**Background**

We supply household cleaning machines to a large appliance manufacturer, which reopens our prices every year. It wants a window cleaning robot for homes with tall or hard-to-reach panes. The robot moves over upright glass by itself, wets it and wipes it. It is a middle-priced product, and we expect to build 50,000 a year.

**Goals**

- Hold itself on dry, upright glass against at least twice its own weight while powered.
- Stay on the glass for at least 30 minutes after the mains fails.
- Carry 20 ml of cleaning water and apply it without help.
- Notice the open edge of a frameless pane before it comes off.
- Let the user remove what wipes the glass, wash it and refit it, without tools.

**Constraints**

- Size: at most 325 mm long, 160 mm wide and 100 mm off the glass.
- Mass: at most 1.4 kg without cord, adapter and rope.
- Supply: the customer's own outside adapter, 24 V and 90 W. Its cord ends in a 5.5 x 2.1 mm barrel plug with an M8 x 0.75 screw collar.
- Safety rope: 4 to 5 mm thick, tied to the robot by the user. The robot's attachment must take a 400 N jerk along the glass.
- Surroundings: 5 to 40 °C, with splashes and wet glass.
- Bought parts should be ordinary types that a second source can supply, so that yearly price talks don't tie us to one maker.
- Cost matters at every piece, but the robot must not feel like the cheapest on the shelf.

---

## How much grip the weight asks for

At the limit of 1.4 kg the robot weighs 14 N, so twice its weight is 28 N of friction. I assume a friction of 0.5 between dry microfibre and glass, which asks for 56 N of force on the glass. Suction can give that on any clean pane. The force has to survive a mains failure, and the wiping has to go on under it.

## Two turning pads, or tracks round a suction cup

A tracked body of 325 x 160 mm could hold a cup of about 110 x 200 mm. At 3.8 kPa that is 84 N, so it would grip well enough. But its tracks run on wet glass, and its cloth drags without helping it to move.

Two round pads that are both cup and cloth avoid this. One grips while its motor swings the body round it, the other spins and wipes, and then they swap. Every surface that touches the glass also cleans it. The price is corners: a round pad of 71.5 mm radius leaves about 30 mm along the diagonal.

## Why the pads are 143 mm and not 160

Full suction acts inside the cloth ring's 46 mm radius and falls to nothing at the pad's edge. With an even fall, 3.8 kPa gives 42 N a pad, or 84 N in all.

The ring presses the cloth on the glass at a mean radius of about 59 mm, so spinning a pad takes 0.5 x 42 N x 0.059 m = 1.24 N m. That torque grows with the cube of the size: 160 mm pads would need about 1.7 N m. At 143 mm a small can motor comes just within reach. The pads stand 149 mm apart, which leaves 6 mm between them and makes the robot 292 mm long.

## Turning a pad with a motor that lies flat

The motor is a brushed 24 V can, 24.4 mm across, giving 12.5 mN m. Standing upright on the gear case it would reach about 76 mm off the glass and take the room of the battery and the main board. So it lies flat and drives through a worm.

A single-start steel worm turns a 40-tooth acetal wheel, and a 13-tooth pinion turns a 57-tooth gear: 175:1 in all. With the worm at 66% and the spur pair at 95%, 0.0125 x 175.4 x 0.664 x 0.95 gives 1.38 N m. The cloth takes 1.24 and the pad's seal 0.08, so about 4% is left. On an assumed friction that proves nothing: the drag must be measured, and motor or ratio raised to suit. The driver allows twice the rated torque for short peaks. Free speed is 12,300 / 175 = 70 rpm.

The worm doesn't lock at its 10° lead. It needn't, since two resting pads fix the body.

The output shaft runs in two sealed 688 ball bearings, 19 mm apart. Suction inside the seal's mean radius of 42 mm pushes on them with about 21 N, less what the seal's sponge pushes back. Pinion and gear are sintered steel, because their teeth see 2.76 N m / 22.8 mm = 121 N at peak.

## Holding still with one pad while the other wipes

One pad alone gives 21 N of friction against 12 N of weight. Its resistance to twisting is the closer matter. With the body level, the weight twists the gripping pad with 12 N x 74.5 mm = 0.89 N m, and the wiping pad's drag adds or subtracts 1.24. The controller must therefore spin the wiping pad so that its drag lifts the body. A six-axis gyro, which also senses gravity, tells it which way is up, and both motors have reversing drivers.

When the body hangs plumb, both pads have the same limit, and the weight uses up part of the gripping one's. At equal suction only the difference between resting and sliding friction could keep it still, hence the flap that the duct still needs. That has to be proved on wet glass.

## One fan between the pads

A fan for each pad would need two fast motors and two drivers, in places that the gears already take. One centrifugal fan in the middle serves both pads through a shared duct. The drawback is that a leak under one pad weakens both. So a flap must throttle whichever pad wipes and open when the mains fails; then, on the mains, an open edge can't rob the gripping pad, nor the drag twist it loose when plumb. Its opening has to be worked out, and edge sensing tested with it; if the mains fails while a pad is over an edge, only the rope is left. That hazard stays open: on the battery one pad gives 10 N against 12, so it needs more suction there, with the open pad shut off.

The impeller is 68 mm across and turns at 25,000 rpm, so its tip runs at 89 m/s. At a pressure coefficient of 0.45 that gives 0.45 x 1.2 x 89² = 4.3 kPa, a little over the 3.8 wanted with the flap open. The fan housing stands on four rubber grommets. Its motor sits on a vented aluminium plate, which spreads the motor's heat before it reaches the ABS.

Air leaves through grilles in the shell's sides. A tube joins the duct to a pressure sensor: when a pad passes an open edge, the suction drops and the robot turns back. The sensor reads to 10 kPa, since a 5 kPa type would stop short of the 5.07 kPa that wiping asks for. Behind the flap the drop would be faint, so each pad needs such a sensor on its own side of it.

## Sealing a wheel that turns

Each pad's wheel turns under a fixed chassis, and the gap must hold vacuum. A sponge ring 4 mm thick is squeezed to 2.8 mm and presses a loose PTFE washer on the wheel with about 19 N. At a friction of 0.1 and 42 mm radius it drags 0.08 N m.

## Water that lands ahead of the cloth

The tank sits at the lower end, with a sump at its bottom. A 16 mm ultrasonic disc there points 25° towards the glass from 57 mm off it, so the mist lands about 120 mm further down. Tub and lid are moulded in PC and welded. The smoked tub and clear lid show the level.

## When the mains fails, or the grip does

A 14.8 V, 1,000 mAh battery backs up only the fan and the logic. Its four flat cells of 6 x 30 x 50 mm make a pack of 31 x 56 x 26 mm, which fits between the fan and the pad motor. At 17,000 rpm suction falls to about 1.8 kPa, which still gives 20 N of friction against 12 N of weight. At an estimated 16.4 W, 85% of 14.8 Wh lasts 46 minutes, and 37 when the pack has aged to 80% of its capacity. With 750 mAh an aged pack would last only 28.

The rope ties round a hardened 4 mm pin that crosses a closed tunnel in the chassis, with 6 mm clear round it. At 400 N the pin sees 400 x 13.7 / 4 / 6.28 = 218 MPa in bending, and its ends press on the ABS with 12 MPa.

## Making 50,000 a year

Moulds pay at this volume. Shell, chassis, duct cover and fan housing are ABS. Wheels, gear cases and impeller are PA6-GF30, for stiffness. Moulding asks for even walls of about 2 mm and draft on all that stands in the pull; the shell needs slides for its side windows and the chassis one for the rope tunnel. The sintered gears have one level each, so that they press simply. Both gearmotors are the same, one turned half round, and share every tool.

## Wires, assembly and service

No wire crosses a turning joint. Everything stacks on the chassis: gearmotors, duct, fan, main board, battery. The shell is fitted out separately and comes down on one floating connector, which carries power, button and spray. Eight screws from below close it, then the wheels go on.

The cloth rings clip on last, with four hooks on 45° ramps, and pull off by hand. With rings and wheels off, the shell's screws can be reached. Each fan must be balanced on its own motor, which needs a balancing machine on the line.

## Check against the brief

- **Size:** met, 292 x 143 x 90 mm within 325 x 160 x 100.
- **Mass:** 1.2 kg by estimate against 1.4, but without flap, added sensors, stronger fan and larger tank; to be summed again with them.
- **Twice its weight:** missed while one pad wipes, since the other alone gives 21 N against 12 N, or 1.75 times; on the battery it is 1.7 times. With both pads at rest on mains power it is 42 N, 3.5 times. All this rests on the assumed friction and is to be tested. The changes add weight, so while wiping the fan must hold enough for the limit of 1.4 kg: 3.8 x 28 / 21 = 5.07 kPa. The weight's tilt unloads the upper pad and has yet to be added. With the flap open that takes about 48 x (5.07 / 3.8)^1.5 = 74 W, so the flap must save 26 W to suit motor and adapter; whether it does, and whether the pad bears the twist as well, is still to be shown.
- **30 minutes without mains:** 46 by estimate with a new pack, and 37 at 80% capacity; to be tested, at 5 °C too. Missed so far with a pad over an edge; the added suction that this needs shortens the time, so the pack has to be worked out again with it.
- **20 ml:** not shown. The sections add up to about 20 ml, with no reserve, so the tank must grow; to be tested by filling, and by spraying while the body swings.
- **Open edges:** missed so far, since an open edge also robs the pad that grips. The flap's opening and the place of each pad's sensor have to be worked out, and then tested.
- **Cloths without tools:** met with snap hooks and an elastic hem; the pull-off force, about 50 N, is to be tested.
- **Supply:** the plug fits; the power isn't shown even at 3.8 kPa, where the estimate leaves 6%, and has to be measured. Wiping takes 3.53 A, or 85 W, and a limiter slows the pads, not the fan. At 5.07 kPa it would be 111 W without the 26 W that the flap must save.
- **Rope, 400 N:** 218 MPa against over 1,000 for the pin, and 12 against about 40 for the ABS; the walls in front of the pin are to be worked out, then all proved by a drop test.
- **40 °C and splashes:** the fan motor's face should run about 25 K over the air, so at 65 °C, and ABS holds to about 80; this and the splashing are to be tested. The boards need a coating, since the fan blows damp air past them.
- **Second sources:** partly missed. Bearings, screws, circlips and dowels are standard, but the fan motor, the pressure sensor and the driver and charger chips are particular types. The fan motor needs a second maker, and the boards room for another maker's sensor, drivers and charger.
- **Cost:** not costed; to be done before release. That it doesn't feel like the cheapest is to be judged on samples.

The weak spots are the pads' small torque reserve, the plumb position while wiping, and the shared vacuum.

The model that follows doesn't yet have the flap, a sensor for each pad, the stronger fan, more suction on the battery, a larger tank, coated boards, the second makers or the boards' room for their parts. All of them hold up its release: without the first four a robot could fall, without tank and coating it could run short of water or fail from damp, and without second makers the yearly price talks tie us to one.

design.py (build123d, millimetres) builds the pieces and their assembly, and ends with product, the parts list, where each made piece names the folder of its shop programs. Its other words: bodies: what moves as one, the first standing still; joins: how the copies of a body hold; joints: a tree, each at 0 in the pose drawn; stops: copies that meet at the end of a range; couples: gears, screws, belts and cables; followers: pushed along until they touch; springs: their two ends; cables: drawn only; order: each copy with the way it comes from, and how far; show: about six seconds of the product at work; stands: false if it is held, hung or bolted down; mounted: what a wall, door or bench holds; yearly: how many are made in a year; spec: the ratings, loads, sizes and flows of such a product; drives: what moves each axis; tools: tool points with their payload. Part 1 of 3:

FILE: design.py
"""Twin-pad window cleaning robot with an ultrasonic spray tank.

The pieces are drawn in the robot's frame: x across, y towards the button, z away from the glass.
UPRIGHT hangs that frame on a window.
"""
import functools
import math

from build123d import *


# ---- Layout
LENGTH, PAD_D, HEIGHT = 292, 143, 90
PAD_Y = (LENGTH - PAD_D) / 2  # the pads stand 6 apart, since pads that overlap can't turn
WALL, DRAFT, FINE_DRAFT, ROOT_R = 2.2, 1.5, 0.6, 0.55
CORNER_R = 0.9  # inside corners between walls of 1.8 to 2
SHUT_OFF = 3  # lean of the faces on which a mould's halves shut
BOSS_D, PILOT_D, CLEAR_D = 6, 2.3, 3.2  # for 2.9 thread-forming screws

# ---- Shell. A run is a chain of tangent arcs (radius, clockwise turn) and lines (length, 0).
HALF_LENGTH, EDGE_R = 135.5, 4
PLAN_RUN = [(350, 4), (25, 58), (120, 22), (35, 0), (8, 40), (6, 0), (8, -34)]  # end, corner, shoulder, waist
ROOF_RUN = [(295, 7), (5, 79), (1, 0), (25, -80), (10, 0)]  # crown, edge of the band, cove
ARCH = [(0, 0), (35, 0.9), (70, 3.5), (105, 8.2), (140, 17.5)]  # y and fall of the roof
SEAM_Z, LIP, LIP_H = 34, 1.05, 2.5
GATE_Y, GATE_W, GATE_RELIEF = 42, 4, 0.6  # the gate lies under the rim, and the chassis is relieved there
VENT_LENGTH, VENT_Z, VENT_R = 89, (65, 80.5), 11
LOUVRE_ROWS, LOUVRE_Y, LOUVRE = (74.8, 78), (-28.5, -9.5, 9.5, 28.5), (17, 1.9)
BUTTON_Y, BUTTON_D, COLLAR_Z = 71, 20, 81
BUTTON_GAP, SWITCH_TRAVEL = 0.45, 0.3  # the gap outlasts the tolerances of shell, button and switch
SPRING_D, SPRING_WIRE, SPRING_TOP = 5, 0.35, 83.4
LAMPS, LAMP_D, LAMP_NECK = [(93.5, 83.7), (100.5, 82.7)], 2.5, 3.5  # y, and z of the roof there
SOCKET_AT, SOCKET_TILT, SOCKET_SEATS = (0, -121, 78.4), 14, (-2.5, -0.3)
SOCKET_FLATS = 7.2
SHELL_SCREWS = [(sx * x, sy * y) for x, y in ((52, 48), (43.5, 105)) for sx in (1, -1) for sy in (1, -1)]
TOWER_Z = 44
WIRE_X, WIRE_SLOT, WIRE_CLIP_H = -22.5, 1.8, 7  # the shell's two leads run along its roof in slotted ribs
WIRE_CLIPS = [(-108, 77.6), (-85.5, 81.1), (-57.5, 84.1), (-20, 86.1), (20, 86.1)]  # y, and z of the slot's end
POCKET_CLIP = (13, -130.3, 43.8)

# ---- Tank
TANK_X, TANK_Y, TANK_NOTCH = (0.5, 38), (-133.4, -51), (11, -110)
TANK_WALL, TANK_GAP, POCKET_WALL = 2.1, 0.3, 1.8
POCKET_R = 0.7  # it clears the tub's edges
TANK_SEAM_Z, TANK_SLOPE, TANK_SHALLOW = 81, 9.5, 4
SUMP_Y, SUMP_Z = (-111, -115), 46.4
TANK_SCREW, TANK_SCREW_Z = (6.5, -105), 74
FILLER_AT, FILLER_D, FILLER_Z, VENT_HOLE = (14, -71), 15, 81.5, 0.6
CAP_Y, CAP_W, TAB_W, CAP_T = (-87.5, -62), 18.5, 10, 1.6
SLIT_Y, SLIT_CHORD, SLIT_SAG, SLIT_W = -75.5, 9, 1.5, 0.8
NOZZLE_X, NOZZLE_Z, NOZZLE_TILT, NOZZLE_WALL = 22.4, 57, 25, 3.6
NOZZLE_D, NOZZLE_BORE, NOZZLE_DEPTH, DISC_D, DISC_T = 18.4, 13, 2.4, 16, 0.8
NOZZLE_BOSS_D, NOZZLE_BOSS_H, SPRAY_LIP, LEAD_NOTCH = 21.6, 0.4, 1, (2.4, 1)  # the cap squeezes both lips of the ring by 20%
LEAD_HOLE, LEAD_HOLE_D = (NOZZLE_X, -124.5), 7.2  # in the pocket's floor; the disc's plug passes it
POCKET_FLOOR = (SUMP_Z - TANK_GAP - POCKET_WALL, SUMP_Z - TANK_GAP)

# ---- Chassis and air duct
BELLY_Z = 18.3
FLOOR_Z = BELLY_Z + WALL
SEAL_R, SEAL_T, SLIP_T, GROOVE_RIB = (40, 44), 4, 0.5, 1.5
DUCT, DUCT_WALL, DUCT_Z = (28, 47), 2, 33
GASKET_T, GASKET_W, COVER_Z, COVER_T = 2, 3.2, 34.4, 2
COVER_TOP = COVER_Z + COVER_T
COVER_SCREWS = [(sx * 32.2, y) for sx in (1, -1) for y in (-43, 0, 43)]
BARB_AT, BARB_TOP = (21, 40), 42.5
SPEAKER_AT, SPEAKER = (42, 18), (15, 24, 4)
ROPE_PIN, ROPE_PIN_Z, ROPE_PIN_D, ROPE_PIN_L = (-18, 129.5), 35.4, 4, 18  # z under its head
ROPE_WAY, EYE_Z, EYE_WALL = 6, (21.5, 31), 1.8  # 6 clear all round the pin, for a rope of 4 to 5
CLIPS = [(-45, -20), (-45, 20)]

# ---- Fan
EYE_D, IMPELLER_D, BLADES, BLADE_T, BLADE_SWEEP, BLADE_ROOT_R = 25, 68, 9, 1.2, 50, 0.7
DISC_Z, SHROUD_Z, HUB_Z, HUB_BORE = (50.2, 51.6), (41.8, 45.2), (43.5, 52.4), 3.97
BLADE_TIP_R, BALANCE_RIM = 33.8, (1.4, 1.2)  # at the shroud; width and height of the stock for balancing
HOUSING_R, HOUSING_TOP, HOUSING_WALL, OUTLET_W, OUTLET_Z = 38.5, 59, 2, 44, 52
FAN_MOTOR_Z = HOUSING_TOP - HOUSING_WALL
FAN_SCREWS = [(sx * 32.5, sy * 32.5) for sx in (1, -1) for sy in (1, -1)]
GROMMET_FLANGE, GROMMET_WAIST, GROMMET_SQUEEZE, SLEEVE_D = 1.5, 6.5, 0.25, 4.5
HOUSING_Z = COVER_TOP + GROMMET_FLANGE
FAN_MOTOR_D, FAN_MOTOR_L, FAN_BOSS_D, FAN_SHAFT_D, FAN_SEAT_D = 28, 26, 10, 5, 4
FAN_PLATE_D, FAN_PLATE_T, FAN_PLATE_OPEN, FAN_PEG_D, FAN_VENT_D, PLATE_BOSS_H = 72, 1.5, 50, 3, 5, 6.5
FAN_MOTOR_SCREWS, FAN_PLATE_SCREWS, FAN_PLATE_PEGS, FAN_VENTS = (
    [(r * math.cos(math.radians(a)), r * math.sin(math.radians(a))) for a in range(first, 360, step)]
    for r, first, step in ((9.5, 30, 120), (31, 30, 120), (31, 0, 180), (19, 0, 60)))

# ---- Gearmotor, about its output axis with z = 0 on the chassis floor
MODULE, PRESSURE_ANGLE, SPUR_ANGLE, BACKLASH, SHIFT = 0.8, 20, 25, 0.05, 0.25
GEAR_TEETH, PINION_TEETH, WHEEL_TEETH, LEAD_ANGLE = 57, 13, 40, 10
WORM_D = MODULE / math.sin(math.radians(LEAD_ANGLE))
WORM_LEAD = math.pi * MODULE / math.cos(math.radians(LEAD_ANGLE))
WHEEL_D = MODULE * WHEEL_TEETH / math.cos(math.radians(LEAD_ANGLE))
IDLER_ANGLE, IDLER_R = 21 * 360 / GEAR_TEETH, MODULE * (GEAR_TEETH + PINION_TEETH) / 2
IDLER = (IDLER_R * math.cos(math.radians(IDLER_ANGLE)), IDLER_R * math.sin(math.radians(IDLER_ANGLE)))
WORM_Y, WORM_Z = IDLER[1] + (WORM_D + WHEEL_D) / 2, 15
WORM_REACH, WORM_FACE, WORM_START, WORM_SHOULDER, WORM_END = 20.5, 9, 2.5, 31, 36.8  # from the motor's face
WORM_HUB_D, WORM_NECK_D, JOURNAL_D, WORM_BORE, WORM_BORE_L = 5.5, 2.5, 3.99, 2, 10
WORM_NECK_Z, WORM_ROOM = (13.5, 30), 3.9
MOTOR_X, MOTOR_D, MOTOR_L, MOTOR_HOLES = IDLER[0] + WORM_REACH, 24.4, 30.8, 17  # can motor, size 370
PLATE, PLATE_R, PLATE_BORE = (28, 12, 1.5), 1, 6.5
TAIL_BORE, TAIL_D, TAIL_W = 4, 9, 4  # 684, which takes the worm's thrust both ways
WORM_GROOVE_D, WORM_GROOVE_W = 3.2, 0.65  # for circlip DIN 6799 3.2
GEAR_Z, GEAR_T, WHEEL_T, PINION_TOP, PINION_BORE = 4, 7, 6, 16.5, 6
GEAR_HOLES, GEAR_HOLE_D, GEAR_HOLE_R = 6, 9, 13
CASE_WALL, CASE_FLOOR, LID_Z, EAR_T, LID_CLEAR_D = 1.8, 2, 23.2, 2.5, 3.4
CASE_END_X = MOTOR_X - WORM_SHOULDER + 1.2
MOUNTS = [(29.5 * math.cos(math.radians(a)), 29.5 * math.sin(math.radians(a))) for a in (40, -35, 205)]
LID_SCREWS = [*MOUNTS, (-32, 48.8)]
COLLAR_AT, COLLAR_D, COLLAR_H, COLLAR_FLOAT = MOUNTS[1], 4.7, 1, 0.25  # the gear pin centres the lid; this collar clocks it, in a slot that points at the pin
BEARING_BORE, BEARING_D, BEARING_W, BEARING_Z = 8, 16, 5, (-4, 15)  # 688, sealed on both sides, since the lower one closes the vacuum
SPIGOT_D, DOWEL_D, DOWEL_Z, DOWEL_L, DOWEL_PRESS = 20, 4, 1, 20, 0.04
SHAFT_Z, SHAFT_SEAT_D, SHAFT_COLLAR_D, SEAT_FLATS = (-13.2, 19.8), 10, 11.5, 8.5
DRIVE_FLATS, DRIVE_Z, SHAFT_TAP_L, COLLAR_T = 5, -6.4, 9, 2.5

# ---- Pads
CLOTH_T, CLOTH_H, HEM_R, HEM_H = 3, 12, 58, 1.2
RING_T, RING_BORE_R, RING_TEETH, RING_TABS = 2, 46, 24, 4
RING_R = PAD_D / 2 - CLOTH_T + 1.4  # it stretches the cloth by 2%
STUD_R, CATCH_R, CATCH = (55, 63), 36.3, 0.7
HOOK_W, HOOK_WINDOW = 6.4, (CATCH_R - 0.3, CATCH_R + CATCH + 1.1)  # width at the root; radii of the window under it
WHEEL_R, WHEEL_EDGE_Z, DECK_Z, SPOKES, HUB_D = 50, 13, 15, 8, 13.2
LUG_W, LUG_Z, NOTCH_FLARE = 4, 6.8, (4.25, 2.6)  # the flares of the ring's notches all but meet, so that the lugs always find one
HUB_BOTTOM = FLOOR_Z + SHAFT_Z[0] - 0.3  # proud of the shaft, so that the screw clamps it

# ---- Battery and boards
BATTERY, BATTERY_AT, TRAY_T, PAD_T, PAD_SQUEEZED = (31, 56, 26), (-21, -71.5), 1.8, 4, 2.7
TRAY_Z, TRAY_SCREWS = FLOOR_Z + LID_Z, [(-48, -61), (-48, -88)]
BATTERY_TOP = TRAY_Z + TRAY_T + BATTERY[2]
BATTERY_PAD = (24, 32, 2)
BOARD_T = 1.6
MAIN_BOARD, MAIN_Z, MAIN_SCREWS = (-38, 38, 51, 120), 50.5, [(-33.5, 72), (33.5, 72), (-39, 114), (39, 114)]
FAN_BOARD, FAN_BOARD_Z, FAN_BOARD_SCREWS = (-25, 25, 16, 42), 67, [(-20.5, 26), (20.5, 26)]
BUTTON_BOARD, BUTTON_BOARD_Z, BUTTON_SCREWS = (-37, 21, 52, 104), 72.9, [(-16.5, BUTTON_Y), (16.5, BUTTON_Y), (-31.5, 72)]
SWITCH_H, SWITCH_BODY_H = 4.3, 3.4
SWITCH_TOP, SPRING_Z = (BUTTON_BOARD_Z + BOARD_T + h for h in (SWITCH_H, SWITCH_BODY_H))
SENSOR_AT, FAN_PADS, FAN_PAD_PITCH = (27, 82), (-7, 38), 4.2
STACK_AT, STACK_WAYS, STACK_PITCH, STACK_H = (-32, 59.7), (2, 5), 2.54, 20  # the one connector between shell and chassis; it mates as the shell comes down
JST = {"PH": (2, 3.9, 4.5, 6, 0.55), "XH": (2.5, 4.9, 5.75, 7, 0.5), "VH": (3.96, 3.9, 8.5, 9.4, 0.55)}  # pitch, ends, depth, height, pins off the middle
JST_MATED = {"PH": 8, "XH": 9.8, "VH": 16.5}  # height of a JST header with its plug on
VH_LATCH_W, VH_LATCH_T, VH_HOOK_Z, VH_OVER_LATCH = 4.5, 1, 4, (9.6, 10.5)  # depth of a JST VH plug over its latch, at the hook and at the wires
HEADERS = {  # family, ways, middle of the pin row, turn
    "battery": ("XH", 3, (-8, 56.5), 0), "fan": ("XH", 4, (5, 56.5), 0), "tank motor": ("XH", 2, (-19.5, 56.5), 0),
    "button motor": ("XH", 2, (31, 97), 90), "speaker": ("PH", 2, (31, 56), 0), "phases": ("VH", 3, (8, 36), 90),
    "inlet": ("VH", 2, (WIRE_X, 65), 0), "spray": ("PH", 2, (-12.5, 58), 0),
}
SIDE_ENTRY = {"inlet": 4, "spray": 0.25, "phases": 4}  # these lie on their boards, close under the roof, so far in front of their pins


# ---- Shapes that many pieces use
def run(start, steps, inset):
    """Draws a chain of tangent arcs and lines, moved to its right by inset, and gives its end."""
    point, heading = Vector(start) - Vector(0, inset), 0
    for size, turn in steps:
        way = Vector(1, 0).rotate(Axis.Z, heading)
        edge = JernArc(point, way, size - (inset if turn > 0 else -inset), -turn) if turn else Line(point, point + way * size)
        point, heading = edge @ 1, heading - turn
    return point


def drafted(outline, z0, z1, draft=FINE_DRAFT):
    """The outline at z0, narrowing by the draft on its way up or down to z1."""
    face = outline.face()
    face = face if face.normal_at().Z > 0 else -face
    rise = (0, 0, abs(z1 - z0))
    solid = Solid.extrude_taper(face, rise, draft) if draft else Solid.extrude(face, rise)
    return Pos(Z=z0) * (solid if (solid.center().Z > 0) == (z1 > z0) else solid.mirror(Plane.XY))


def oblong(x0, x1, y0, y1, r=0):
    with BuildSketch() as sketch:
        with Locations(((x0 + x1) / 2, (y0 + y1) / 2)):
            RectangleRounded(x1 - x0, y1 - y0, r) if r else Rectangle(x1 - x0, y1 - y0)
    return sketch.sketch


def centred(w, h, r=0, at=(0, 0)):
    return oblong(at[0] - w / 2, at[0] + w / 2, at[1] - h / 2, at[1] + h / 2, r)


def slot(a, b, width):
    a, b = Vector(a), Vector(b)
    with BuildSketch() as sketch:
        SlotCenterPoint((a + b) / 2, b, width)
    return sketch.sketch


def flatted(d, across):
    with BuildSketch() as sketch:
        Circle(d / 2)
        Rectangle(across, d + 2, mode=Mode.INTERSECT)
    return sketch.sketch


def turned(*points):
    """A body of revolution about z, from the (r, z) corners of its section."""
    with BuildPart() as body:
        with BuildSketch(Plane.XZ):
            with BuildLine():
                Polyline(*points, close=True)
            make_face()
        revolve(axis=Axis.Z)
    return body.part


def peg(d, z0, z1, draft=FINE_DRAFT, at=(0, 0)):
    """A round boss or hole, d across at z0 and narrowing towards z1."""
    tip = d / 2 - abs(z1 - z0) * math.tan(math.radians(draft))
    plane = Plane((at[0], at[1], z0), x_dir=(1, 0, 0), z_dir=(0, 0, z1 - z0))
    return Solid.make_cone(d / 2, tip, abs(z1 - z0), plane) if draft else Solid.make_cylinder(d / 2, abs(z1 - z0), plane)


def rod(d, z0, z1, at=(0, 0)):
    return peg(d, z0, z1, 0, at)


def across(points, x0=-80, x1=80):
    """A prism along x, from the (y, z) corners of its section."""
    with BuildPart() as body:
        with BuildSketch(Plane.YZ.offset(x0)):
            with BuildLine():
                Polyline(*points, close=True)
            make_face()
        extrude(amount=x1 - x0, dir=(1, 0, 0))
    return body.part


def common(first, *others):
    with BuildPart() as body:
        add(first)
        for other in others:
            add(other, mode=Mode.INTERSECT)
    return body.part


def cut(*bodies):
    add(list(bodies), mode=Mode.SUBTRACT)


def roots(body, low, high=None):
    """The inside corners of a moulding that lie at one height, or between two."""
    solid, found = body.solid(), []
    rims = [(face, set(face.edges())) for face in solid.faces()]
    for edge in solid.edges():
        if all(low - 0.01 < (edge @ t).Z < (high or low) + 0.01 for t in (0, 0.5, 1)):
            normals = [face.normal_at(edge @ 0.5) for face, rim in rims if edge in rim]
            apart = normals[0] - normals[-1]
            if apart.length > 0.5 and solid.is_inside(edge @ 0.5 + apart * 0.05):
                found.append(edge)
    return found


def upright(edges):
    """Those that run along the pull."""
    return [edge for edge in edges if abs((edge % 0.5).Z) > 0.9]


# ---- The outer form
@functools.cache
def plan(inset=0.0):
    """Outline of shell and chassis at their seam."""
    with BuildSketch() as sketch:
        with BuildLine():
            end = run((0, HALF_LENGTH), PLAN_RUN, inset)
            Line(end, (end.X, 0))
            mirror(about=Plane.YZ)
            mirror(about=Plane.XZ)
        make_face()
    return sketch.sketch


@functools.cache
def roof(inset=0.0):
    """All that lies under the crowned band and its two coves, arched from end to end."""
    with BuildSketch(Plane.XZ) as section:
        with BuildLine():
            end = run((0, HEIGHT), ROOF_RUN, inset)
            Polyline(end, (end.X, 10), (0, 10))
            mirror(about=Plane.YZ)
        make_face()
    rows = sorted({(side * y, -fall) for y, fall in ARCH for side in (1, -1)})
    return Solid.make_loft([Pos(0, y, z) * section.sketch.face().outer_wire() for y, z in rows])


@functools.cache
def skin(inset=0.0):
    """The shell as one solid; with an inset, the room in it, open below."""
    with BuildPart() as body:
        add(drafted(plan(inset), SEAM_Z - (0.5 if inset else 0), HEIGHT + 5, DRAFT))
        add(roof(inset), mode=Mode.INTERSECT)
        edges = [e for f in body.faces().filter_by(GeomType.BSPLINE) for e in f.edges()]
        fillet([e for e in edges if edges.count(e) == 1], EDGE_R - inset)
    return body.part


def vent(grow=0.0, x0=30, x1=60, draft=0):
    """The window of the right side insert, as a prism along x."""
    low, high = VENT_Z[0] - grow, VENT_Z[1] + grow
    with BuildSketch() as window:
        add(oblong(-VENT_LENGTH / 2 - grow, VENT_LENGTH / 2 + grow, low, high))
        fillet(window.vertices().group_by(Axis.Y)[0], VENT_R + grow)
        fillet(window.vertices().group_by(Axis.Y)[-1], 3 + grow)
    return Plane.YZ * drafted(window.sketch, x0, x1, draft)


def tank_seam(y):
    return TANK_SEAM_Z + (y - TANK_Y[1]) * math.tan(math.radians(TANK_SLOPE))


def under_seam():
    return across([(-200, tank_seam(-200)), (20, tank_seam(20)), (20, -20), (-200, -20)])


@functools.cache
def tank_plan(grow=0.0, open_end=False):
    (x0, x1), (y0, y1), (notch_x, notch_y) = TANK_X, TANK_Y, TANK_NOTCH
    end = y0 - (12 if open_end else grow)
    with BuildSketch() as sketch:
        add(oblong(x0 - grow, x1 + grow, notch_y - grow, y1 + grow, 2.5 + grow if grow > -1.5 else 1))
        add(oblong(notch_x - grow, x1 + grow, end, notch_y + 10))
        fillet(sketch.vertices().sort_by_distance((notch_x - grow, notch_y - grow))[0], 4 - grow)
        if not open_end:
            add(plan(0.9 - grow), mode=Mode.INTERSECT)
    return sketch.sketch


def over_tank_floor(drop=0.0):
    """All that lies over the tank's shallow floor and its sump, lowered by drop."""
    top, foot = (y + drop for y in SUMP_Y)
    return across([(-30, tank_seam(-30) - TANK_SHALLOW - drop), (top, tank_seam(top) - TANK_SHALLOW - drop),
                   (foot, SUMP_Z - drop), (-150, SUMP_Z - drop), (-150, 110), (-30, 110)])


def pocket_parts(wall=0.0):
    """The bed of the tank's pocket and its sump, or the outside of their wall. Only the leg beside the socket goes down to the sump."""
    grow, depth, end = TANK_GAP + 0.45 + wall, (HEIGHT + 2, SUMP_Z - 4), TANK_Y[0] - 12
    floor = lambda y: (y, tank_seam(y) - TANK_SHALLOW - wall)
    top, foot = Vector(floor(SUMP_Y[0] + wall + TANK_GAP)), Vector(SUMP_Y[1] + wall + TANK_GAP, SUMP_Z - wall - TANK_GAP)
    with BuildPart() as bed:
        add(common(drafted(tank_plan(grow, True), *depth), across([floor(-30), floor(-150), (-150, 110), (-30, 110)])))
        fillet([e for e in bed.faces().sort_by(Axis.Z)[0].edges() if e.center().Y > end + 2], max(POCKET_R, wall))
    with BuildPart() as sump:
        add(drafted(oblong(TANK_NOTCH[0] - grow, TANK_X[1] + grow, end, TANK_NOTCH[1] + 20), *depth))
        add(across([foot + 3 * (top - foot), foot, (-150, foot.Y), (-150, 110)]), mode=Mode.INTERSECT)
        fillet([e for e in sump.edges() if e.center().Z < HEIGHT and e.center().Y > end + 2], max(POCKET_R, wall))
    return bed.part, sump.part


def pocket(wall=0.0):
    """The tank's pocket in the shell, or the outside of its wall."""
    bed, sump = pocket_parts(wall)
    return bed + sump


SOCKET = Pos(*SOCKET_AT) * Rot(X=SOCKET_TILT)
NOZZLE = Pos(NOZZLE_X, TANK_Y[0] + (tank_seam(TANK_Y[0]) - NOZZLE_Z) * math.tan(math.radians(NOZZLE_TILT)), NOZZLE_Z) * Rot(X=90 + NOZZLE_TILT)
TUB = Pos(X=-NOZZLE_X) * NOZZLE * Rot(X=-90)


# ---- Shell and what it carries
def make_shell():
    inner, outer = SOCKET_SEATS
    with BuildSketch() as nose:  # its flats keep the socket from turning with the plug's collar
        add(slot((0, SOCKET_AT[1]), (0, SOCKET_AT[1] + 0.75), 8.3))
        add(centred(SOCKET_FLATS + 0.3, 12, at=SOCKET_AT), mode=Mode.INTERSECT)
    bed, sump = (common(part, skin(WALL / 2)) for part in pocket_parts(POCKET_WALL))
    rib = lambda x, y, length: slot((x - length / 2 + 0.7, y), (x + length / 2 - 0.7, y), 1.4)
    with BuildPart() as fittings:
        add([peg(BOSS_D + 0.5, 72, TOWER_Z, at=at) for at in SHELL_SCREWS])
        add([peg(BOSS_D + 0.3, HEIGHT, BUTTON_BOARD_Z + BOARD_T, at=at) for at in BUTTON_SCREWS])
        add(peg(BUTTON_D + 3.4, HEIGHT, COLLAR_Z, at=(0, BUTTON_Y)))
        for y, z in LAMPS:
            add(peg(LAMP_D + 3, HEIGHT, z - LAMP_NECK, at=(0, y)))
        add(peg(BOSS_D + 0.2, 67, 58, at=TANK_SCREW))
        add(drafted(oblong(ROPE_PIN[0] - 0.9, ROPE_PIN[0] + 0.9, ROPE_PIN[1] - 1.5, HALF_LENGTH), 76, ROPE_PIN_Z + 1.3, 0.5))  # keeps the rope pin in
        add([drafted(rib(WIRE_X, y, WIRE_SLOT + 4.4), z + 2, z - WIRE_CLIP_H) for y, z in WIRE_CLIPS if abs(y - BATTERY_AT[1]) > BATTERY[1] / 2])
        for y in (-14, 14):  # ribs that hold the battery down
            add(drafted(rib(BATTERY_AT[0], BATTERY_AT[1] + y, BATTERY[0] - 3), HEIGHT, BATTERY_TOP + PAD_SQUEEZED))
        add(skin(WALL / 2), mode=Mode.INTERSECT)
    with BuildPart() as shell:
        add(skin())
        cut(skin(WALL))
        add([bed, fittings.part])
        fillet(roots(shell, SEAM_Z + 1, HEIGHT), ROOT_R)  # a quarter of the wall: more would sink the roof
        add(sump)
        for side in (1, -1):  # keys that keep the button from turning
            add(drafted(centred(3, 1.2, at=(0, BUTTON_Y + side * (BUTTON_D / 2 + 0.9))), COLLAR_Z + 1, COLLAR_Z - 2))
        add(common(drafted(centred(1.4, WIRE_SLOT + 5, at=POCKET_CLIP), POCKET_FLOOR[0] + 1, POCKET_CLIP[2] - 3.5), skin(WALL / 2)))
        add(common(SOCKET * turned((0, inner), (6, inner), (7.5, inner + 1), (0, inner + 1)), skin(WALL / 2)))
        cut(drafted(plan(LIP), SEAM_Z - 1, SEAM_Z + LIP_H + 0.2, DRAFT))
        cut(pocket())
        window = vent(0.2, 56, 34, FINE_DRAFT)
        cut(window, window.rotate(Axis.Z, 180))
        cut(peg(BUTTON_D + 0.1, COLLAR_Z - 0.01, HEIGHT, at=(0, BUTTON_Y)))
        cut(*[rod(LAMP_D, z - LAMP_NECK - 1, HEIGHT, (0, y)) for y, z in LAMPS])
        cut(SOCKET * turned((0, outer), (6, outer), (8, outer + 0.9), (0, outer + 0.9)))
        cut(drafted(nose.sketch, SOCKET_AT[2] - 6, SOCKET_AT[2] + 4))
        cut(*[common(peg(PILOT_D + 0.1, TOWER_Z, 72, 0.5, at), skin(WALL)) for at in SHELL_SCREWS])
        cut(*[peg(PILOT_D + 0.05, BUTTON_BOARD_Z + BOARD_T, 83, 0.5, at) for at in BUTTON_SCREWS])
        cut(peg(PILOT_D + 0.05, 70, 59.5, 0.5, TANK_SCREW), rod(LEAD_HOLE_D, *POCKET_FLOOR, LEAD_HOLE))
        cut(*[drafted(centred(WIRE_SLOT + 0.1, 3, at=(WIRE_X, y)), z - 11, z) for y, z in WIRE_CLIPS])
        cut(drafted(centred(3, WIRE_SLOT, at=POCKET_CLIP), POCKET_CLIP[2] - 4, POCKET_CLIP[2]))
    return shell.part


def make_side_insert():
    with BuildPart() as flange:
        add(common(vent(1.8), roof(WALL)))
        cut(roof(WALL + 1.2))
    with BuildPart() as insert:
        add(common(vent(-0.15), roof()))
        cut(roof(WALL + 0.6))
        add(flange.part)
        cut(common(vent(-1.8, 29, 61), roof(1.8)))
        cut(*[Plane.YZ * drafted(centred(*LOUVRE, 0.6, (y, z)), 48, 36, 0.5) for y in LOUVRE_Y for z in LOUVRE_ROWS])
    return insert.part


def make_button():
    at, flange = (0, BUTTON_Y), COLLAR_Z - 1.2
    with BuildPart() as button:
        add(common(peg(BUTTON_D - 0.4, COLLAR_Z, HEIGHT, at=at), roof()))
        add(peg(BUTTON_D + 3, COLLAR_Z, flange, at=at))
        cut(common(peg(BUTTON_D - 3.6, flange, HEIGHT, at=at), roof(1.8)))
        fillet(roots(button, COLLAR_Z + 1, HEIGHT), ROOT_R)
        add(peg(2.8, 85.2, SWITCH_TOP + BUTTON_GAP, at=at))
        add([drafted(centred(*rib, at=at), 85.2, SPRING_TOP) for rib in ((SPRING_D + 0.4, 0.9), (0.9, SPRING_D + 0.4))])  # the spring's seat
        cut(*[drafted(centred(3.5, 3, at=(0, BUTTON_Y + side * (BUTTON_D / 2 + 1.55))), flange, COLLAR_Z, 0) for side in (1, -1)])
    return button.part


def make_button_spring():
    return make_tube(SPRING_D - 2 * SPRING_WIRE, SPRING_D, SPRING_TOP - SPRING_Z)


def make_light_pipe():
    r = LAMP_D / 2 - 0.04
    with BuildPart() as pipe:
        add(turned((0, -3.5), (r - 0.1, -3.5), (r, -1.2), (2.1, -1.2), (2.1, 0), (r, 0), (r, LAMP_NECK - 0.6), (r - 0.2, LAMP_NECK), (0, LAMP_NECK)))
    return pipe.part


# ---- Tank
def tank_tongues(grow=0.0):
    """The ridges on the tub's long walls that locate the lid for welding."""
    ridges = []
    for x0, x1, front in ((TANK_X[0] + 1.25 - grow, TANK_X[0] + TANK_WALL + 0.1 + 5 * grow, TANK_SCREW[1] + 9),
                          (TANK_X[1] - TANK_WALL - 0.1 - 5 * grow, TANK_X[1] - 1.25 + grow, TANK_Y[0] + 12)):
        a, b = front - grow, TANK_Y[1] - 5 + grow
        ridges.append(across([(a, tank_seam(a) - 0.4), (b, tank_seam(b) - 0.4), (b - 1.2, tank_seam(b - 1.2) + 1 + grow),
                              (a + 0.6, tank_seam(a + 0.6) + 1 + grow)], x0, x1))
    return ridges


def in_tub(x, y):
    """A point of the seam, in the frame along which the tub leaves its mould."""
    return (TUB.inverse() * Pos(x, y, tank_seam(y))).position


def tub_body(wall, end, step):
    (x0, x1), notch = TANK_X, TANK_NOTCH[0] + wall
    with BuildSketch() as outline:
        Polygon((notch, end), (29.5, end), (x1 - wall, 5.4 + end - wall / 2), (x1 - wall, 100), (x0 + wall, 100), (x0 + wall, step), (notch, step), align=None)
        fillet(outline.vertices().sort_by_distance((notch, step))[0], 4)
        fillet([v for v in outline.vertices() if v.Y < 15 or (v.X < x0 + wall + 0.01 and v.Y < 50)], 1.5)
    back = drafted(oblong(x0 - 0.5 + wall, x1 + 0.5 - wall, -150, TANK_Y[1] - wall, 3.5 - wall), 40, HEIGHT, 0)
    return common(TUB * drafted(outline.sketch, 14, -25), back, over_tank_floor(-wall))


def tub_outside():
    """The tub as one solid; its round boss gives the nozzle's seat a full wall where the corner is cut back."""
    with BuildPart() as body:
        add(tub_body(0, 0, in_tub(*TANK_NOTCH).Y))
        add(NOZZLE * peg(NOZZLE_BOSS_D + 0.1, -NOZZLE_WALL + 0.3, NOZZLE_BOSS_H))
        add(under_seam(), mode=Mode.INTERSECT)
    return body.part


def lead_notch():
    """The way out for the spray disc's two wires, on the side of the glass."""
    width, height = LEAD_NOTCH
    return drafted(oblong(-width / 2, width / 2, -NOZZLE_BOSS_D, -NOZZLE_BORE / 2 + 1), 0, height, 0)


def make_tank_tub():
    screw, r = in_tub(*TANK_SCREW), NOZZLE_D / 2
    with BuildPart() as tub:
        add(tub_outside())
        cut(tub_body(TANK_WALL + 0.1, NOZZLE_WALL, screw.Y + 5.4))
        add(tank_tongues())
        cut(NOZZLE * turned((0, NOZZLE_BOSS_H), (r + 0.3, NOZZLE_BOSS_H), (r, NOZZLE_BOSS_H - 0.3), (r, -NOZZLE_DEPTH),
                            (NOZZLE_BORE / 2, -NOZZLE_DEPTH), (NOZZLE_BORE / 2, -NOZZLE_WALL - 0.4), (0, -NOZZLE_WALL - 0.4)))
        cut(NOZZLE * lead_notch())
        cut(TUB * drafted(slot((screw.X, screw.Y), (screw.X, screw.Y - 1.7), CLEAR_D), screw.Z - 7, screw.Z + 2, 0))
    return tub.part


def make_nozzle_cap():
    """Its spigot clamps ring and disc on the seat's floor, and its front covers the disc's solder joints."""
    bore, spigot, rim, ceiling = NOZZLE_BORE / 2, NOZZLE_D / 2 - 0.04, NOZZLE_BOSS_D / 2, LEAD_NOTCH[1]
    with BuildPart() as cap:
        add(turned((4, ceiling), (bore, ceiling), (bore + 0.05, 0), (spigot, 0), (spigot, NOZZLE_BOSS_H), (rim, NOZZLE_BOSS_H),
                   (rim - 0.05, ceiling + 0.8), (rim - 0.8, ceiling + 1.2), (4.6, ceiling + 1.2), (4.05, ceiling + 0.6)))
        cut(lead_notch())
    return cap.part


def make_tank_lid():
    foot = tank_seam(TANK_Y[0]) - 2
    corner = oblong(TANK_X[0] - 2, TANK_SCREW[0] + 5, TANK_NOTCH[1] - 8, TANK_SCREW[1] + 5, 5)
    with BuildPart() as room:
        add(common(drafted(tank_plan(0.08 - TANK_WALL), foot - 1, HEIGHT + 2), skin(TANK_WALL)))
        cut(drafted(corner, HEIGHT, foot - 2), peg(FILLER_D + 3.4, HEIGHT, FILLER_Z, at=FILLER_AT))
        fillet([e for e in room.edges() if e.length > 30 and e.center().Z > tank_seam(e.center().Y)], ROOT_R)
    with BuildPart() as lid:
        add(common(drafted(tank_plan(0.08), foot, HEIGHT + 2), skin()))
        cut(under_seam())
        cut(room.part)
        cut(*tank_tongues(0.1))
        cut(peg(FILLER_D + 0.1, HEIGHT, FILLER_Z - 1, at=FILLER_AT))
        cut(peg(6.2, 85, TANK_SCREW_Z, at=TANK_SCREW), rod(CLEAR_D, 60, 80, TANK_SCREW))
    return lid.part


def make_filler_plug():
    x, r = FILLER_AT[0], FILLER_D / 2 + 0.2
    with BuildSketch() as cap:
        add(slot((x, CAP_Y[0] + CAP_W / 2), (x, CAP_Y[1] - CAP_W / 2), CAP_W))
        add(oblong(x - TAB_W / 2, x + TAB_W / 2, FILLER_AT[1], TANK_Y[1] - 0.3, 3.5))
    with BuildSketch() as slit:
        with BuildLine(mode=Mode.PRIVATE):
            curve = ThreePointArc((x - SLIT_CHORD / 2, SLIT_Y + SLIT_SAG), (x, SLIT_Y), (x + SLIT_CHORD / 2, SLIT_Y + SLIT_SAG))
        SlotArc(curve, SLIT_W)
    with BuildPart() as plug:
        add(common(drafted(cap.sketch, 75, 95, 0), roof(-CAP_T)))
        cut(roof())
        with Locations((*FILLER_AT, FILLER_Z)):
            add(turned((0, -2), (r - 0.8, -2), (r + 0.3, -0.8), (r - 0.2, 0), (r, 0.6), (r, 5.3), (0, 5.3)))
        cut(common(peg(FILLER_D - 3.4, FILLER_Z - 2, HEIGHT, 2, FILLER_AT), roof(0.2)))
        cut(drafted(slit.sketch, 80, 95, 0) - roof(0.8 - CAP_T))
        cut(rod(VENT_HOLE, FILLER_Z, HEIGHT, (x, SLIT_Y)))  # lets air in as the water goes
    return plug.part


def make_spray_ring():
    r, bore, rim, top = NOZZLE_D / 2 - 0.05, NOZZLE_BORE / 2 + 0.1, DISC_D / 2, 2 * SPRAY_LIP + DISC_T
    with BuildPart() as ring:
        add(turned((bore, 0), (r - 0.4, 0), (r, 0.4), (r, top), (bore, top), (bore, top - SPRAY_LIP), (rim, top - SPRAY_LIP), (rim, SPRAY_LIP), (bore, SPRAY_LIP)))
    return ring.part


# ---- Chassis and duct
def rope_way(reach=10):
    """The tunnel round the rope pin, which widens outwards. Its round back turns the rope's end and leads it out again."""
    (x, y), (low, high), r = ROPE_PIN, EYE_Z, ROPE_PIN_D / 2 + ROPE_WAY
    rise = 0.02 * reach
    with BuildSketch() as outline:
        with BuildLine():
            ThreePointArc((x - r, y), (x, y - r), (x + r, y))
            Polyline((x + r, y), (x + r + 2 * rise, y + reach), (x - r - 2 * rise, y + reach), (x - r, y))
        make_face()
    with BuildPart() as tunnel:
        add(drafted(outline.sketch, low - 1, high + 1, 0))
        add(across([(y - reach, low + rise), (y + reach, low - rise), (y + reach, high + rise), (y - reach, high - rise)]), mode=Mode.INTERSECT)
        fillet([e for e in tunnel.edges() if e.center().Y < y + reach - 1 and e.bounding_box().size.Z < 1], 1)
    return tunnel.part


def gate_relief():
    """A shallow pocket in the seam's ledge, which takes what is left of the shell's gate."""
    near, far, floor = GATE_Y - GATE_W / 2 - 0.5, GATE_Y + GATE_W / 2 + 0.5, SEAM_Z - GATE_RELIEF
    notch = across([(near, floor), (far, floor), (far + GATE_RELIEF, SEAM_Z), (near - GATE_RELIEF, SEAM_Z)], 0, 90)
    return notch - drafted(plan(LIP + 0.1), floor, SEAM_Z, DRAFT)


def make_chassis():
    half_x, half_y = DUCT
    with BuildSketch() as opening:
        with Locations((0, PAD_Y)):
            Circle(SEAL_R[0] - GROOVE_RIB - 1)
        add(oblong(-half_x, half_x, 0, half_y - DUCT_WALL - 0.6), mode=Mode.INTERSECT)
        fillet(opening.vertices().group_by(Axis.Y)[-1], 1.2)
    posts = [*((at, MAIN_Z) for at in MAIN_SCREWS), *((at, TRAY_Z) for at in TRAY_SCREWS)]
    with BuildPart() as room:
        add(drafted(plan(WALL), SEAM_Z + LIP_H + 1, FLOOR_Z, DRAFT))
        fillet(room.edges().group_by(Axis.Z)[0], 0.8)
        cut(drafted(slot(ROPE_PIN, (ROPE_PIN[0], LENGTH / 2), ROPE_PIN_D + 2 * (ROPE_WAY + EYE_WALL) + 0.2), FLOOR_Z - 1, SEAM_Z))
    with BuildPart() as chassis:
        add(drafted(plan(), SEAM_Z, BELLY_Z, DRAFT))
        fillet(chassis.edges().group_by(Axis.Z)[0], 3)
        add(drafted(plan(LIP + 0.15), SEAM_Z, SEAM_Z + LIP_H, DRAFT))
        cut(room.part)
        add(drafted(centred(2 * half_x, 2 * half_y, 5), FLOOR_Z, DUCT_Z))
        cut(drafted(centred(2 * (half_x - DUCT_WALL), 2 * (half_y - DUCT_WALL), 3), DUCT_Z, FLOOR_Z))
        add([peg(BOSS_D, FLOOR_Z, COVER_Z, at=at) for at in COVER_SCREWS])
        add([peg(BOSS_D + 0.6, FLOOR_Z, top, at=at) for at, top in posts])
        add([drafted(centred(1.6, 5, at=(x + side * 2.9, y)), FLOOR_Z, FLOOR_Z + 9) for x, y in CLIPS for side in (1, -1)])
        fillet(roots(chassis, FLOOR_Z), ROOT_R)
        add([drafted(centred(4, 1.4, at=(x - math.copysign(3.4, x), y)), FLOOR_Z, DUCT_Z - 1) for x, y in COVER_SCREWS])
        add([peg(9.8, FLOOR_Z, TOWER_Z, at=at) for at in SHELL_SCREWS])
        add([drafted(slot((x, y), (x + math.copysign(5, x), y + math.copysign(1.8, y)), 3.5), FLOOR_Z, SEAM_Z) for x, y in SHELL_SCREWS if abs(y) > PAD_Y])  # webs to the wall
        add(drafted(centred(SPEAKER[0] + 2.8, SPEAKER[1] + 2.8, 3.4, SPEAKER_AT), FLOOR_Z, FLOOR_Z + 2))
        cut(drafted(centred(SPEAKER[0] + 0.4, SPEAKER[1] + 0.4, 2.2, SPEAKER_AT), FLOOR_Z + 2, FLOOR_Z))
        with Locations((0, PAD_Y), (0, -PAD_Y)):  # ribs of the seals' grooves
            for r in (SEAL_R[0] - 0.2 - GROOVE_RIB, SEAL_R[1] + 0.2):
                add(turned((r, BELLY_Z), (r + GROOVE_RIB, BELLY_Z), (r + GROOVE_RIB - 0.1, BELLY_Z - 1.6), (r + 0.1, BELLY_Z - 1.6)))
        fillet(roots(chassis, BELLY_Z), ROOT_R)
        add([peg(2 * ROPE_PIN_D, SEAM_Z, ROPE_PIN_Z, at=ROPE_PIN), peg(2 * ROPE_PIN_D + 1, EYE_Z[0], ROPE_PIN_Z - ROPE_PIN_L - 0.2, at=ROPE_PIN)])
        cut(rope_way())
        for turn in (0, 180):
            end = Rot(Z=turn) * Pos(0, PAD_Y)
            cut(drafted(opening.sketch, BELLY_Z, FLOOR_Z, 0).rotate(Axis.Z, turn),
                end * rod(SPIGOT_D + 0.2, BELLY_Z, FLOOR_Z), end * peg(SPIGOT_D + 1.4, FLOOR_Z, FLOOR_Z - 0.7, 45),
                *[end * rod(CLEAR_D, BELLY_Z, FLOOR_Z, at) for at in MOUNTS])
        cut(gate_relief())
        cut(*[peg(6.6, BELLY_Z, TOWER_Z - 2, at=at) for at in SHELL_SCREWS])
        cut(*[rod(CLEAR_D, TOWER_Z - 2, TOWER_Z, at) for at in SHELL_SCREWS])
        cut(*[peg(PILOT_D + 0.1, COVER_Z, FLOOR_Z + 0.5, 0.5, at) for at in COVER_SCREWS])
        cut(*[peg(PILOT_D + 0.05, top, top - 9, 0.5, at) for at, top in posts], *[peg(3.4, BELLY_Z, top - 10.5, at=at) for at, top in posts])
        cut(rod(ROPE_PIN_D + 0.1, ROPE_PIN_Z - ROPE_PIN_L - 1, ROPE_PIN_Z, ROPE_PIN), peg(ROPE_PIN_D + 0.7, ROPE_PIN_Z, ROPE_PIN_Z - 0.4, 45, ROPE_PIN))
        cut(*[rod(2, BELLY_Z, FLOOR_Z, (SPEAKER_AT[0] + x, SPEAKER_AT[1] + y)) for x in (-2.5, 2.5) for y in (-6, 0, 6)])
    return chassis.part


def gasket_size(grow=0.0):
    """Width, length and corner radius of the gasket's opening, grown all round."""
    return 2 * (DUCT[0] - DUCT_WALL - 0.1 + grow), 2 * (DUCT[1] - DUCT_WALL - 0.1 + grow), 3 + grow


def gasket_outline(grow=0.0):
    return centred(*gasket_size(grow))


def make_duct_gasket():
    with BuildPart() as gasket:
        with BuildSketch():
            add(gasket_outline(GASKET_W))
            add(gasket_outline(), mode=Mode.SUBTRACT)
        extrude(amount=GASKET_T)
    return gasket.part


def make_duct_cover():
    with BuildPart() as cover:
        with BuildSketch(Plane.XY.offset(COVER_Z)):
            RectangleRounded(74, 2 * DUCT[1] + 2, 5)
            Circle(HOUSING_R + HOUSING_WALL + 0.5)
        extrude(amount=COVER_T)
        add(drafted(gasket_outline(-0.1), COVER_Z, COVER_Z - 2.8))
        cut(drafted(gasket_outline(-1.4), COVER_Z - 2.8, COVER_Z))
        add([peg(BOSS_D, COVER_Z, COVER_Z - 6.5, at=at) for at in FAN_SCREWS])
        add(peg(EYE_D + 2.4, COVER_TOP, COVER_TOP + 3.4))
        add(peg(EYE_D + 9.4, COVER_TOP, COVER_TOP + 3) - peg(EYE_D + 7.1, COVER_TOP + 3, COVER_TOP))  # labyrinth round the impeller's eye
        add(peg(3.3, COVER_TOP, BARB_TOP, 1, BARB_AT))
        fillet(roots(cover, COVER_Z) + roots(cover, COVER_TOP), ROOT_R)
        cut(turned((0, COVER_Z), (EYE_D / 2 + 1, COVER_Z), (EYE_D / 2 + 0.05, COVER_Z + 1), (EYE_D / 2 - 0.02, COVER_TOP + 4), (0, COVER_TOP + 4)))
        cut(peg(1.4, COVER_Z, BARB_TOP, 0.5, BARB_AT))
        cut(*[rod(CLEAR_D, COVER_Z, COVER_TOP, at) for at in COVER_SCREWS], *[peg(PILOT_D + 0.05, COVER_TOP, COVER_Z - 6.5, 0.5, at) for at in FAN_SCREWS])
    return cover.part


def make_battery_tray():
    w, length, _ = BATTERY
    with BuildPart() as tray:
        add(drafted(centred(w + 3.8, length + 3.8, 3, BATTERY_AT), TRAY_Z, TRAY_Z + 12))
        add([drafted(slot((x, y), (BATTERY_AT[0], y), 8), TRAY_Z, TRAY_Z + TRAY_T) for x, y in TRAY_SCREWS])
        add([drafted(slot((x + 4.1, y + side * 2.5), (BATTERY_AT[0], y + side * 2.5), 1.2), TRAY_Z + 1, TRAY_Z + 6) for x, y in TRAY_SCREWS for side in (1, -1)])
        fillet(roots(tray, TRAY_Z, TRAY_Z + 6), ROOT_R)
        cut(drafted(centred(w + 0.6, length + 0.6, 1.4, BATTERY_AT), TRAY_Z + 12, TRAY_Z + TRAY_T))
        fillet(roots(tray, TRAY_Z + TRAY_T), CORNER_R)
        cut(*[rod(CLEAR_D, TRAY_Z, TRAY_Z + TRAY_T, at) for at in TRAY_SCREWS])
    return tray.part


def make_battery_pad():
    with BuildPart() as foam:
        extrude(centred(*BATTERY_PAD), PAD_T)
    return foam.part


# ---- Fan
def outlets():
    """Both windows of the fan housing, as one prism along x."""
    return drafted(centred(4 * HOUSING_R, OUTLET_W), HOUSING_Z, OUTLET_Z, SHUT_OFF)


def make_fan_housing():
    outside, ear_top = HOUSING_R + HOUSING_WALL, HOUSING_Z + HOUSING_WALL
    with BuildPart() as room:
        add(peg(2 * HOUSING_R, HOUSING_Z, FAN_MOTOR_Z, DRAFT))
        fillet(room.edges().sort_by(Axis.Z)[-1], 1)
    with BuildPart() as housing:
        add(peg(2 * outside, HOUSING_Z, HOUSING_TOP, DRAFT))
        fillet(housing.edges().sort_by(Axis.Z)[-1], 3)
        add([drafted(slot((0.8 * x, 0.8 * y), (x, y), 11), HOUSING_Z, ear_top) for x, y in FAN_SCREWS])
        add([peg(BOSS_D, HOUSING_TOP - 1, FAN_BOARD_Z, at=at) for at in FAN_BOARD_SCREWS])
        add([peg(BOSS_D, HOUSING_TOP - 1, HOUSING_TOP + PLATE_BOSS_H, at=at) for at in FAN_PLATE_SCREWS])
        fillet(roots(housing, ear_top) + roots(housing, HOUSING_TOP), ROOT_R)
        cut(room.part)
        cut(outlets())
        cut(*[rod(GROMMET_WAIST, HOUSING_Z, ear_top, at) for at in FAN_SCREWS])
        cut(rod(FAN_PLATE_OPEN, FAN_MOTOR_Z, HOUSING_TOP), *[peg(PILOT_D + 0.1, FAN_MOTOR_Z, HOUSING_TOP + PLATE_BOSS_H, 0.5, at) for at in FAN_PLATE_SCREWS])
        add([peg(FAN_PEG_D - 0.1, FAN_MOTOR_Z, FAN_MOTOR_Z - FAN_PLATE_T, 5, at) for at in FAN_PLATE_PEGS])
        cut(*[peg(PILOT_D + 0.05, FAN_BOARD_Z, HOUSING_TOP - 0.6, 0.5, at) for at in FAN_BOARD_SCREWS])
    return housing.part


def make_fan_plate():
    """It carries the fan motor and spreads its 11 W. The impeller's back sweeps the plate, and draws air past the can and in through the vents:
    about 0.45 W/K in all, so that the motor's face runs 25 K over the air and the housing stays under 70 C."""
    with BuildPart() as plate:
        with BuildSketch():
            Circle(FAN_PLATE_D / 2)
            for d, places in fan_plate_holes():
                with Locations(*places):
                    Circle(d / 2, mode=Mode.SUBTRACT)
        extrude(amount=FAN_PLATE_T)
    return plate.part


def fan_plate_holes():
    return [(FAN_BOSS_D + 0.1, [(0, 0)]), (CLEAR_D, FAN_MOTOR_SCREWS + FAN_PLATE_SCREWS), (FAN_PEG_D, FAN_PLATE_PEGS), (FAN_VENT_D, FAN_VENTS)]


def make_impeller(blank=False):
    """It is pressed on the motor's shaft. The blank is the moulding, whose bore is still closed by the gate."""
    eye, rim, (foot, top) = EYE_D / 2 + 1.7, IMPELLER_D / 2, HUB_Z
    polar = lambda r, angle: Vector(r, 0).rotate(Axis.Z, angle)
    tip = BLADE_TIP_R - (BLADE_T + 0.15) / 2 + (DISC_Z[0] - SHROUD_Z[1] - 0.7) * math.tan(math.radians(1))
    with BuildSketch() as blade:
        with BuildLine(mode=Mode.PRIVATE):
            camber = ThreePointArc(polar(eye + 1, 0), polar((eye + rim) / 2, 0.62 * BLADE_SWEEP), polar(tip, BLADE_SWEEP))
        SlotArc(camber, BLADE_T + 0.15)
    with BuildPart() as impeller:
        add(rod(IMPELLER_D + 4, *DISC_Z))
        with PolarLocations(0, BLADES):
            add(drafted(blade.sketch, DISC_Z[0], SHROUD_Z[0] - 1, 1))
        fillet(roots(impeller, DISC_Z[0]), BLADE_ROOT_R)
        add(rod(IMPELLER_D, foot - 5, top), mode=Mode.INTERSECT)
        cut(turned((eye, SHROUD_Z[0]), (rim, SHROUD_Z[1]), (rim, foot - 5), (eye, foot - 5)))
        add(turned((0, foot), (4, foot), (4.2, DISC_Z[0]), (5, DISC_Z[1]), (4.2, top), (0, top)))
        fillet([e for e in roots(impeller, *DISC_Z) if e.is_closed], CORNER_R)
        if blank:
            cut(peg(HUB_BORE - 0.4, foot, top - 1))
        else:
            cut(rod(HUB_BORE, foot, top), peg(HUB_BORE + 0.6, top, top - 0.4, 45))
    return impeller.part


def make_impeller_shroud():
    """Its lip fits the blades' tips and centres it for welding. The rim under the lip is the stock that the balancing machine cuts from."""
    eye, rim, (low, high), t, (wide, deep) = EYE_D / 2 + 1.7, IMPELLER_D / 2, SHROUD_Z, 1.2, BALANCE_RIM
    cone = lambda r: low + (high - low) * (r - eye) / (rim - eye)
    out, under = rim + 1, high - t + 0.1
    with BuildPart() as shroud:
        add(turned((eye, COVER_TOP + 1), (eye + t, COVER_TOP + 1), (eye + t + 0.08, low - t + 0.2), (out - wide, under - 0.2), (out - wide + 0.05, under - deep),
                   (out - 0.05, under - deep), (out, high - 0.6), (out, high + 1.1), (BLADE_TIP_R + 0.3, high + 1.1), (BLADE_TIP_R, high + 0.7),
                   (BLADE_TIP_R, cone(BLADE_TIP_R)), (eye + 0.08, cone(eye + 0.08))))
        fillet(roots(shroud, COVER_TOP, under), BLADE_ROOT_R)
    return shroud.part

# ---- Gearmotor
def gear_outline(teeth, pressure_angle, shift=0.0, helix=0.0):
    """Round-rooted teeth whose flanks are arcs through three points of the involute, one of them centred on +x."""
    lean = math.cos(math.radians(helix))
    angle = math.atan(math.tan(math.radians(pressure_angle)) / lean)
    pitch = MODULE * teeth / 2 / lean
    base, root, tip = pitch * math.cos(angle), pitch - MODULE * (1.25 - shift), pitch + MODULE * (1 + shift)
    involute = lambda a: math.tan(a) - a
    half = (math.pi / 2 + 2 * shift * math.tan(angle) - BACKLASH / MODULE) / teeth + involute(angle)
    first = max(base, root + MODULE / 4)
    flank = [(r, half - involute(math.acos(base / r))) for r in (first, 0.6 * first + 0.4 * tip, tip)]
    foot, crest = flank[0][1], flank[-1][1]
    point = lambda r, a: (r * math.cos(a), r * math.sin(a), 0)
    edges = []
    for k in range(teeth):
        a, b = 2 * math.pi * k / teeth, 2 * math.pi * (k + 1) / teeth
        edges += [Edge.make_three_point_arc(*[point(r, a + side * h) for r, h in flank]) for side in (-1, 1)]
        edges += [Edge.make_three_point_arc(point(tip, a - crest), point(tip, a), point(tip, a + crest)),
                  Edge.make_three_point_arc(point(first, a + foot), point(root, (a + b) / 2), point(first, b - foot))]
    return Face(Wire(edges))


def blended(*outlines):
    """The outlines as one, with its inside corners rounded."""
    with BuildSketch() as sketch:
        add(list(outlines))
        offset(amount=CORNER_R)
        offset(amount=-CORNER_R)
    return sketch.sketch


def case_room(grow=0.0):
    """Outline of the room for gears and worm; grown by a wall, the outside of the case."""
    plate_x, corner = MOTOR_X - PLATE[2] - 0.1, CORNER_R + 0.3 + grow
    with BuildSketch() as outline:
        Circle(MODULE * (GEAR_TEETH / 2 + 1 - SHIFT) + 0.6 + grow)
        with Locations(IDLER):
            Circle(WHEEL_D / 2 + MODULE + 0.9 + grow)
        add(oblong(CASE_END_X - grow, plate_x - 2.6 + grow, IDLER[1], WORM_Y + WORM_ROOM + grow, corner))
        add(oblong(plate_x - 5.6 - grow, MOTOR_X + 0.3, WORM_Y - 12.5 - grow, WORM_Y + 12.5 + grow, corner))
        if grow:  # the claws that take the motor plate
            add(oblong(plate_x - grow, MOTOR_X + grow + 0.1, WORM_Y - PLATE[0] / 2 - grow - 1, WORM_Y + PLATE[0] / 2 + grow + 0.1, 0.5))
    return outline.sketch


def case_ears(collar_end=COLLAR_AT):
    toward = lambda x, y: (0.85 * x, 0.85 * y) if (x, y) in MOUNTS else (x, y - 5)
    return [slot(toward(*at), collar_end if at == COLLAR_AT else at, BOSS_D + 0.5) for at in LID_SCREWS]


def plate_slot(side):
    return drafted(oblong(MOTOR_X - PLATE[2] - 0.15, MOTOR_X + 0.15, WORM_Y - PLATE[0] / 2 - 0.15, WORM_Y + PLATE[0] / 2 + 0.15), WORM_Z, WORM_Z + side * (PLATE[1] / 2 + 0.05))


MOTOR = Pos(MOTOR_X, WORM_Y, WORM_Z) * Plane(origin=(0, 0, 0), x_dir=(0, -1, 0), z_dir=(-1, 0, 0)).location
MOTOR_SEAT = rod(MOTOR_D + 0.4, 0.1, -50)
TAIL_BOSS = rod(TAIL_D + 2 * CASE_WALL, WORM_SHOULDER - 0.5, WORM_SHOULDER + TAIL_W + 1.4)
TAIL_SEAT = [rod(TAIL_D, WORM_SHOULDER - 0.1, WORM_SHOULDER + TAIL_W + 0.1), rod(TAIL_D - 1.3, WORM_SHOULDER - 2, WORM_END + 20)]


def tail_boss(z):
    """The half of the worm bearing's housing between the parting and that height."""
    return common(MOTOR * TAIL_BOSS, rod(200, WORM_Z, z))


def bearing_seat(floor, mouth):
    """Six crush ribs grip the bearing whatever the moulding's scatter."""
    rib_r, play = 0.8, 0.1
    with BuildSketch() as seat:
        Circle(BEARING_D / 2 + play)
        with PolarLocations(BEARING_D / 2 - play + rib_r, 6):
            Circle(rib_r, mode=Mode.SUBTRACT)
    return [drafted(seat.sketch, floor, mouth, 0), peg(BEARING_D + 0.9, mouth, mouth + math.copysign(0.9, floor - mouth), 40)]


def pin_seat(floor, mouth):
    return [rod(DOWEL_D - DOWEL_PRESS, floor, mouth, IDLER), peg(DOWEL_D + 0.6, mouth, mouth + math.copysign(0.5, floor - mouth), 40, IDLER)]


def motor_notch():
    """The lid's opening for the motor's can."""
    return drafted(oblong(MOTOR_X - 0.6, MOTOR_X + 6, WORM_Y - 12.6, WORM_Y + 12.6), WORM_Z, LID_Z, SHUT_OFF)


def make_gear_case():
    low = BEARING_Z[0]
    with BuildPart() as case:
        add(drafted(blended(case_room(CASE_WALL), *case_ears()), WORM_Z, 0))
        add(tail_boss(0))
        cut(drafted(case_room(), WORM_Z, CASE_FLOOR))
        add(peg(7.5, CASE_FLOOR, GEAR_Z - 0.1, at=IDLER))
        fillet(roots(case, CASE_FLOOR), CORNER_R)
        add(peg(SPIGOT_D, 0, low - 1.5))
        fillet(roots(case, 0), ROOT_R)
        add(peg(COLLAR_D, WORM_Z, WORM_Z + COLLAR_H, at=COLLAR_AT))
        cut(*bearing_seat(low, CASE_FLOOR), rod(BEARING_D - 3, low - 2, low))
        cut(*pin_seat(DOWEL_Z, GEAR_Z - 0.1))
        cut(plate_slot(-1), *[MOTOR * seat for seat in (*TAIL_SEAT, MOTOR_SEAT)])
        cut(*[peg(PILOT_D + 0.1, z, WORM_Z / 2, 0.5, at) for at in LID_SCREWS for z in (0, WORM_Z + COLLAR_H)])
        cut(peg(3.2, 0, 9.6, at=(LID_SCREWS[-1][0], LID_SCREWS[-1][1] - 4.4)))  # cores out the long ear
    return case.part


def make_gear_lid():
    ceiling, high = LID_Z - CASE_FLOOR, BEARING_Z[1]
    float_way = (Vector(COLLAR_AT) - Vector(IDLER)).normalized() * COLLAR_FLOAT
    near, far = (Vector(COLLAR_AT) + float_way * side for side in (-1, 1))
    with BuildPart() as lid:
        add(drafted(blended(case_room(CASE_WALL)), WORM_Z, LID_Z))
        add([drafted(outline, WORM_Z, WORM_Z + EAR_T) for outline in case_ears(far)])
        fillet(roots(lid, WORM_Z, WORM_Z + EAR_T), CORNER_R)
        add(tail_boss(LID_Z))
        cut(drafted(case_room(), WORM_Z, ceiling))
        add(peg(SPIGOT_D, ceiling, high))
        add(peg(7.5, ceiling, WORM_Z + WHEEL_T / 2 + 0.5, at=IDLER))
        fillet(roots(lid, ceiling), CORNER_R)
        cut(*bearing_seat(high + BEARING_W + 0.2, high), rod(BEARING_D - 3, high + BEARING_W, ceiling))
        cut(*pin_seat(DOWEL_Z + DOWEL_L + 0.4, WORM_Z + WHEEL_T / 2 + 0.5))
        cut(plate_slot(1), *[MOTOR * seat for seat in TAIL_SEAT], motor_notch())
        cut(*[rod(LID_CLEAR_D, WORM_Z, WORM_Z + EAR_T, at) for at in LID_SCREWS])
        cut(drafted(slot(near, far, COLLAR_D + 0.1), WORM_Z, WORM_Z + COLLAR_H + 0.1, 0))
    return lid.part


def make_motor_plate():
    with BuildPart() as plate:  # hole pattern of a size 370 motor
        with BuildSketch():
            RectangleRounded(PLATE[0], PLATE[1], PLATE_R)
            Circle(PLATE_BORE / 2, mode=Mode.SUBTRACT)
            with GridLocations(MOTOR_HOLES, 0, 2, 1):
                Circle(CLEAR_D / 2, mode=Mode.SUBTRACT)
        extrude(amount=PLATE[2])
    return plate.part


WORM_TIP_R, WORM_ROOT_R = WORM_D / 2 + MODULE, WORM_D / 2 - 1.25 * MODULE
WORM_TEETH_Z = (WORM_REACH - WORM_FACE / 2, WORM_REACH + WORM_FACE / 2)


def worm_gap(r):
    """Width of the worm's groove at that radius."""
    return WORM_LEAD / 2 + BACKLASH + 2 * (r - WORM_D / 2) * math.tan(math.radians(PRESSURE_ANGLE))
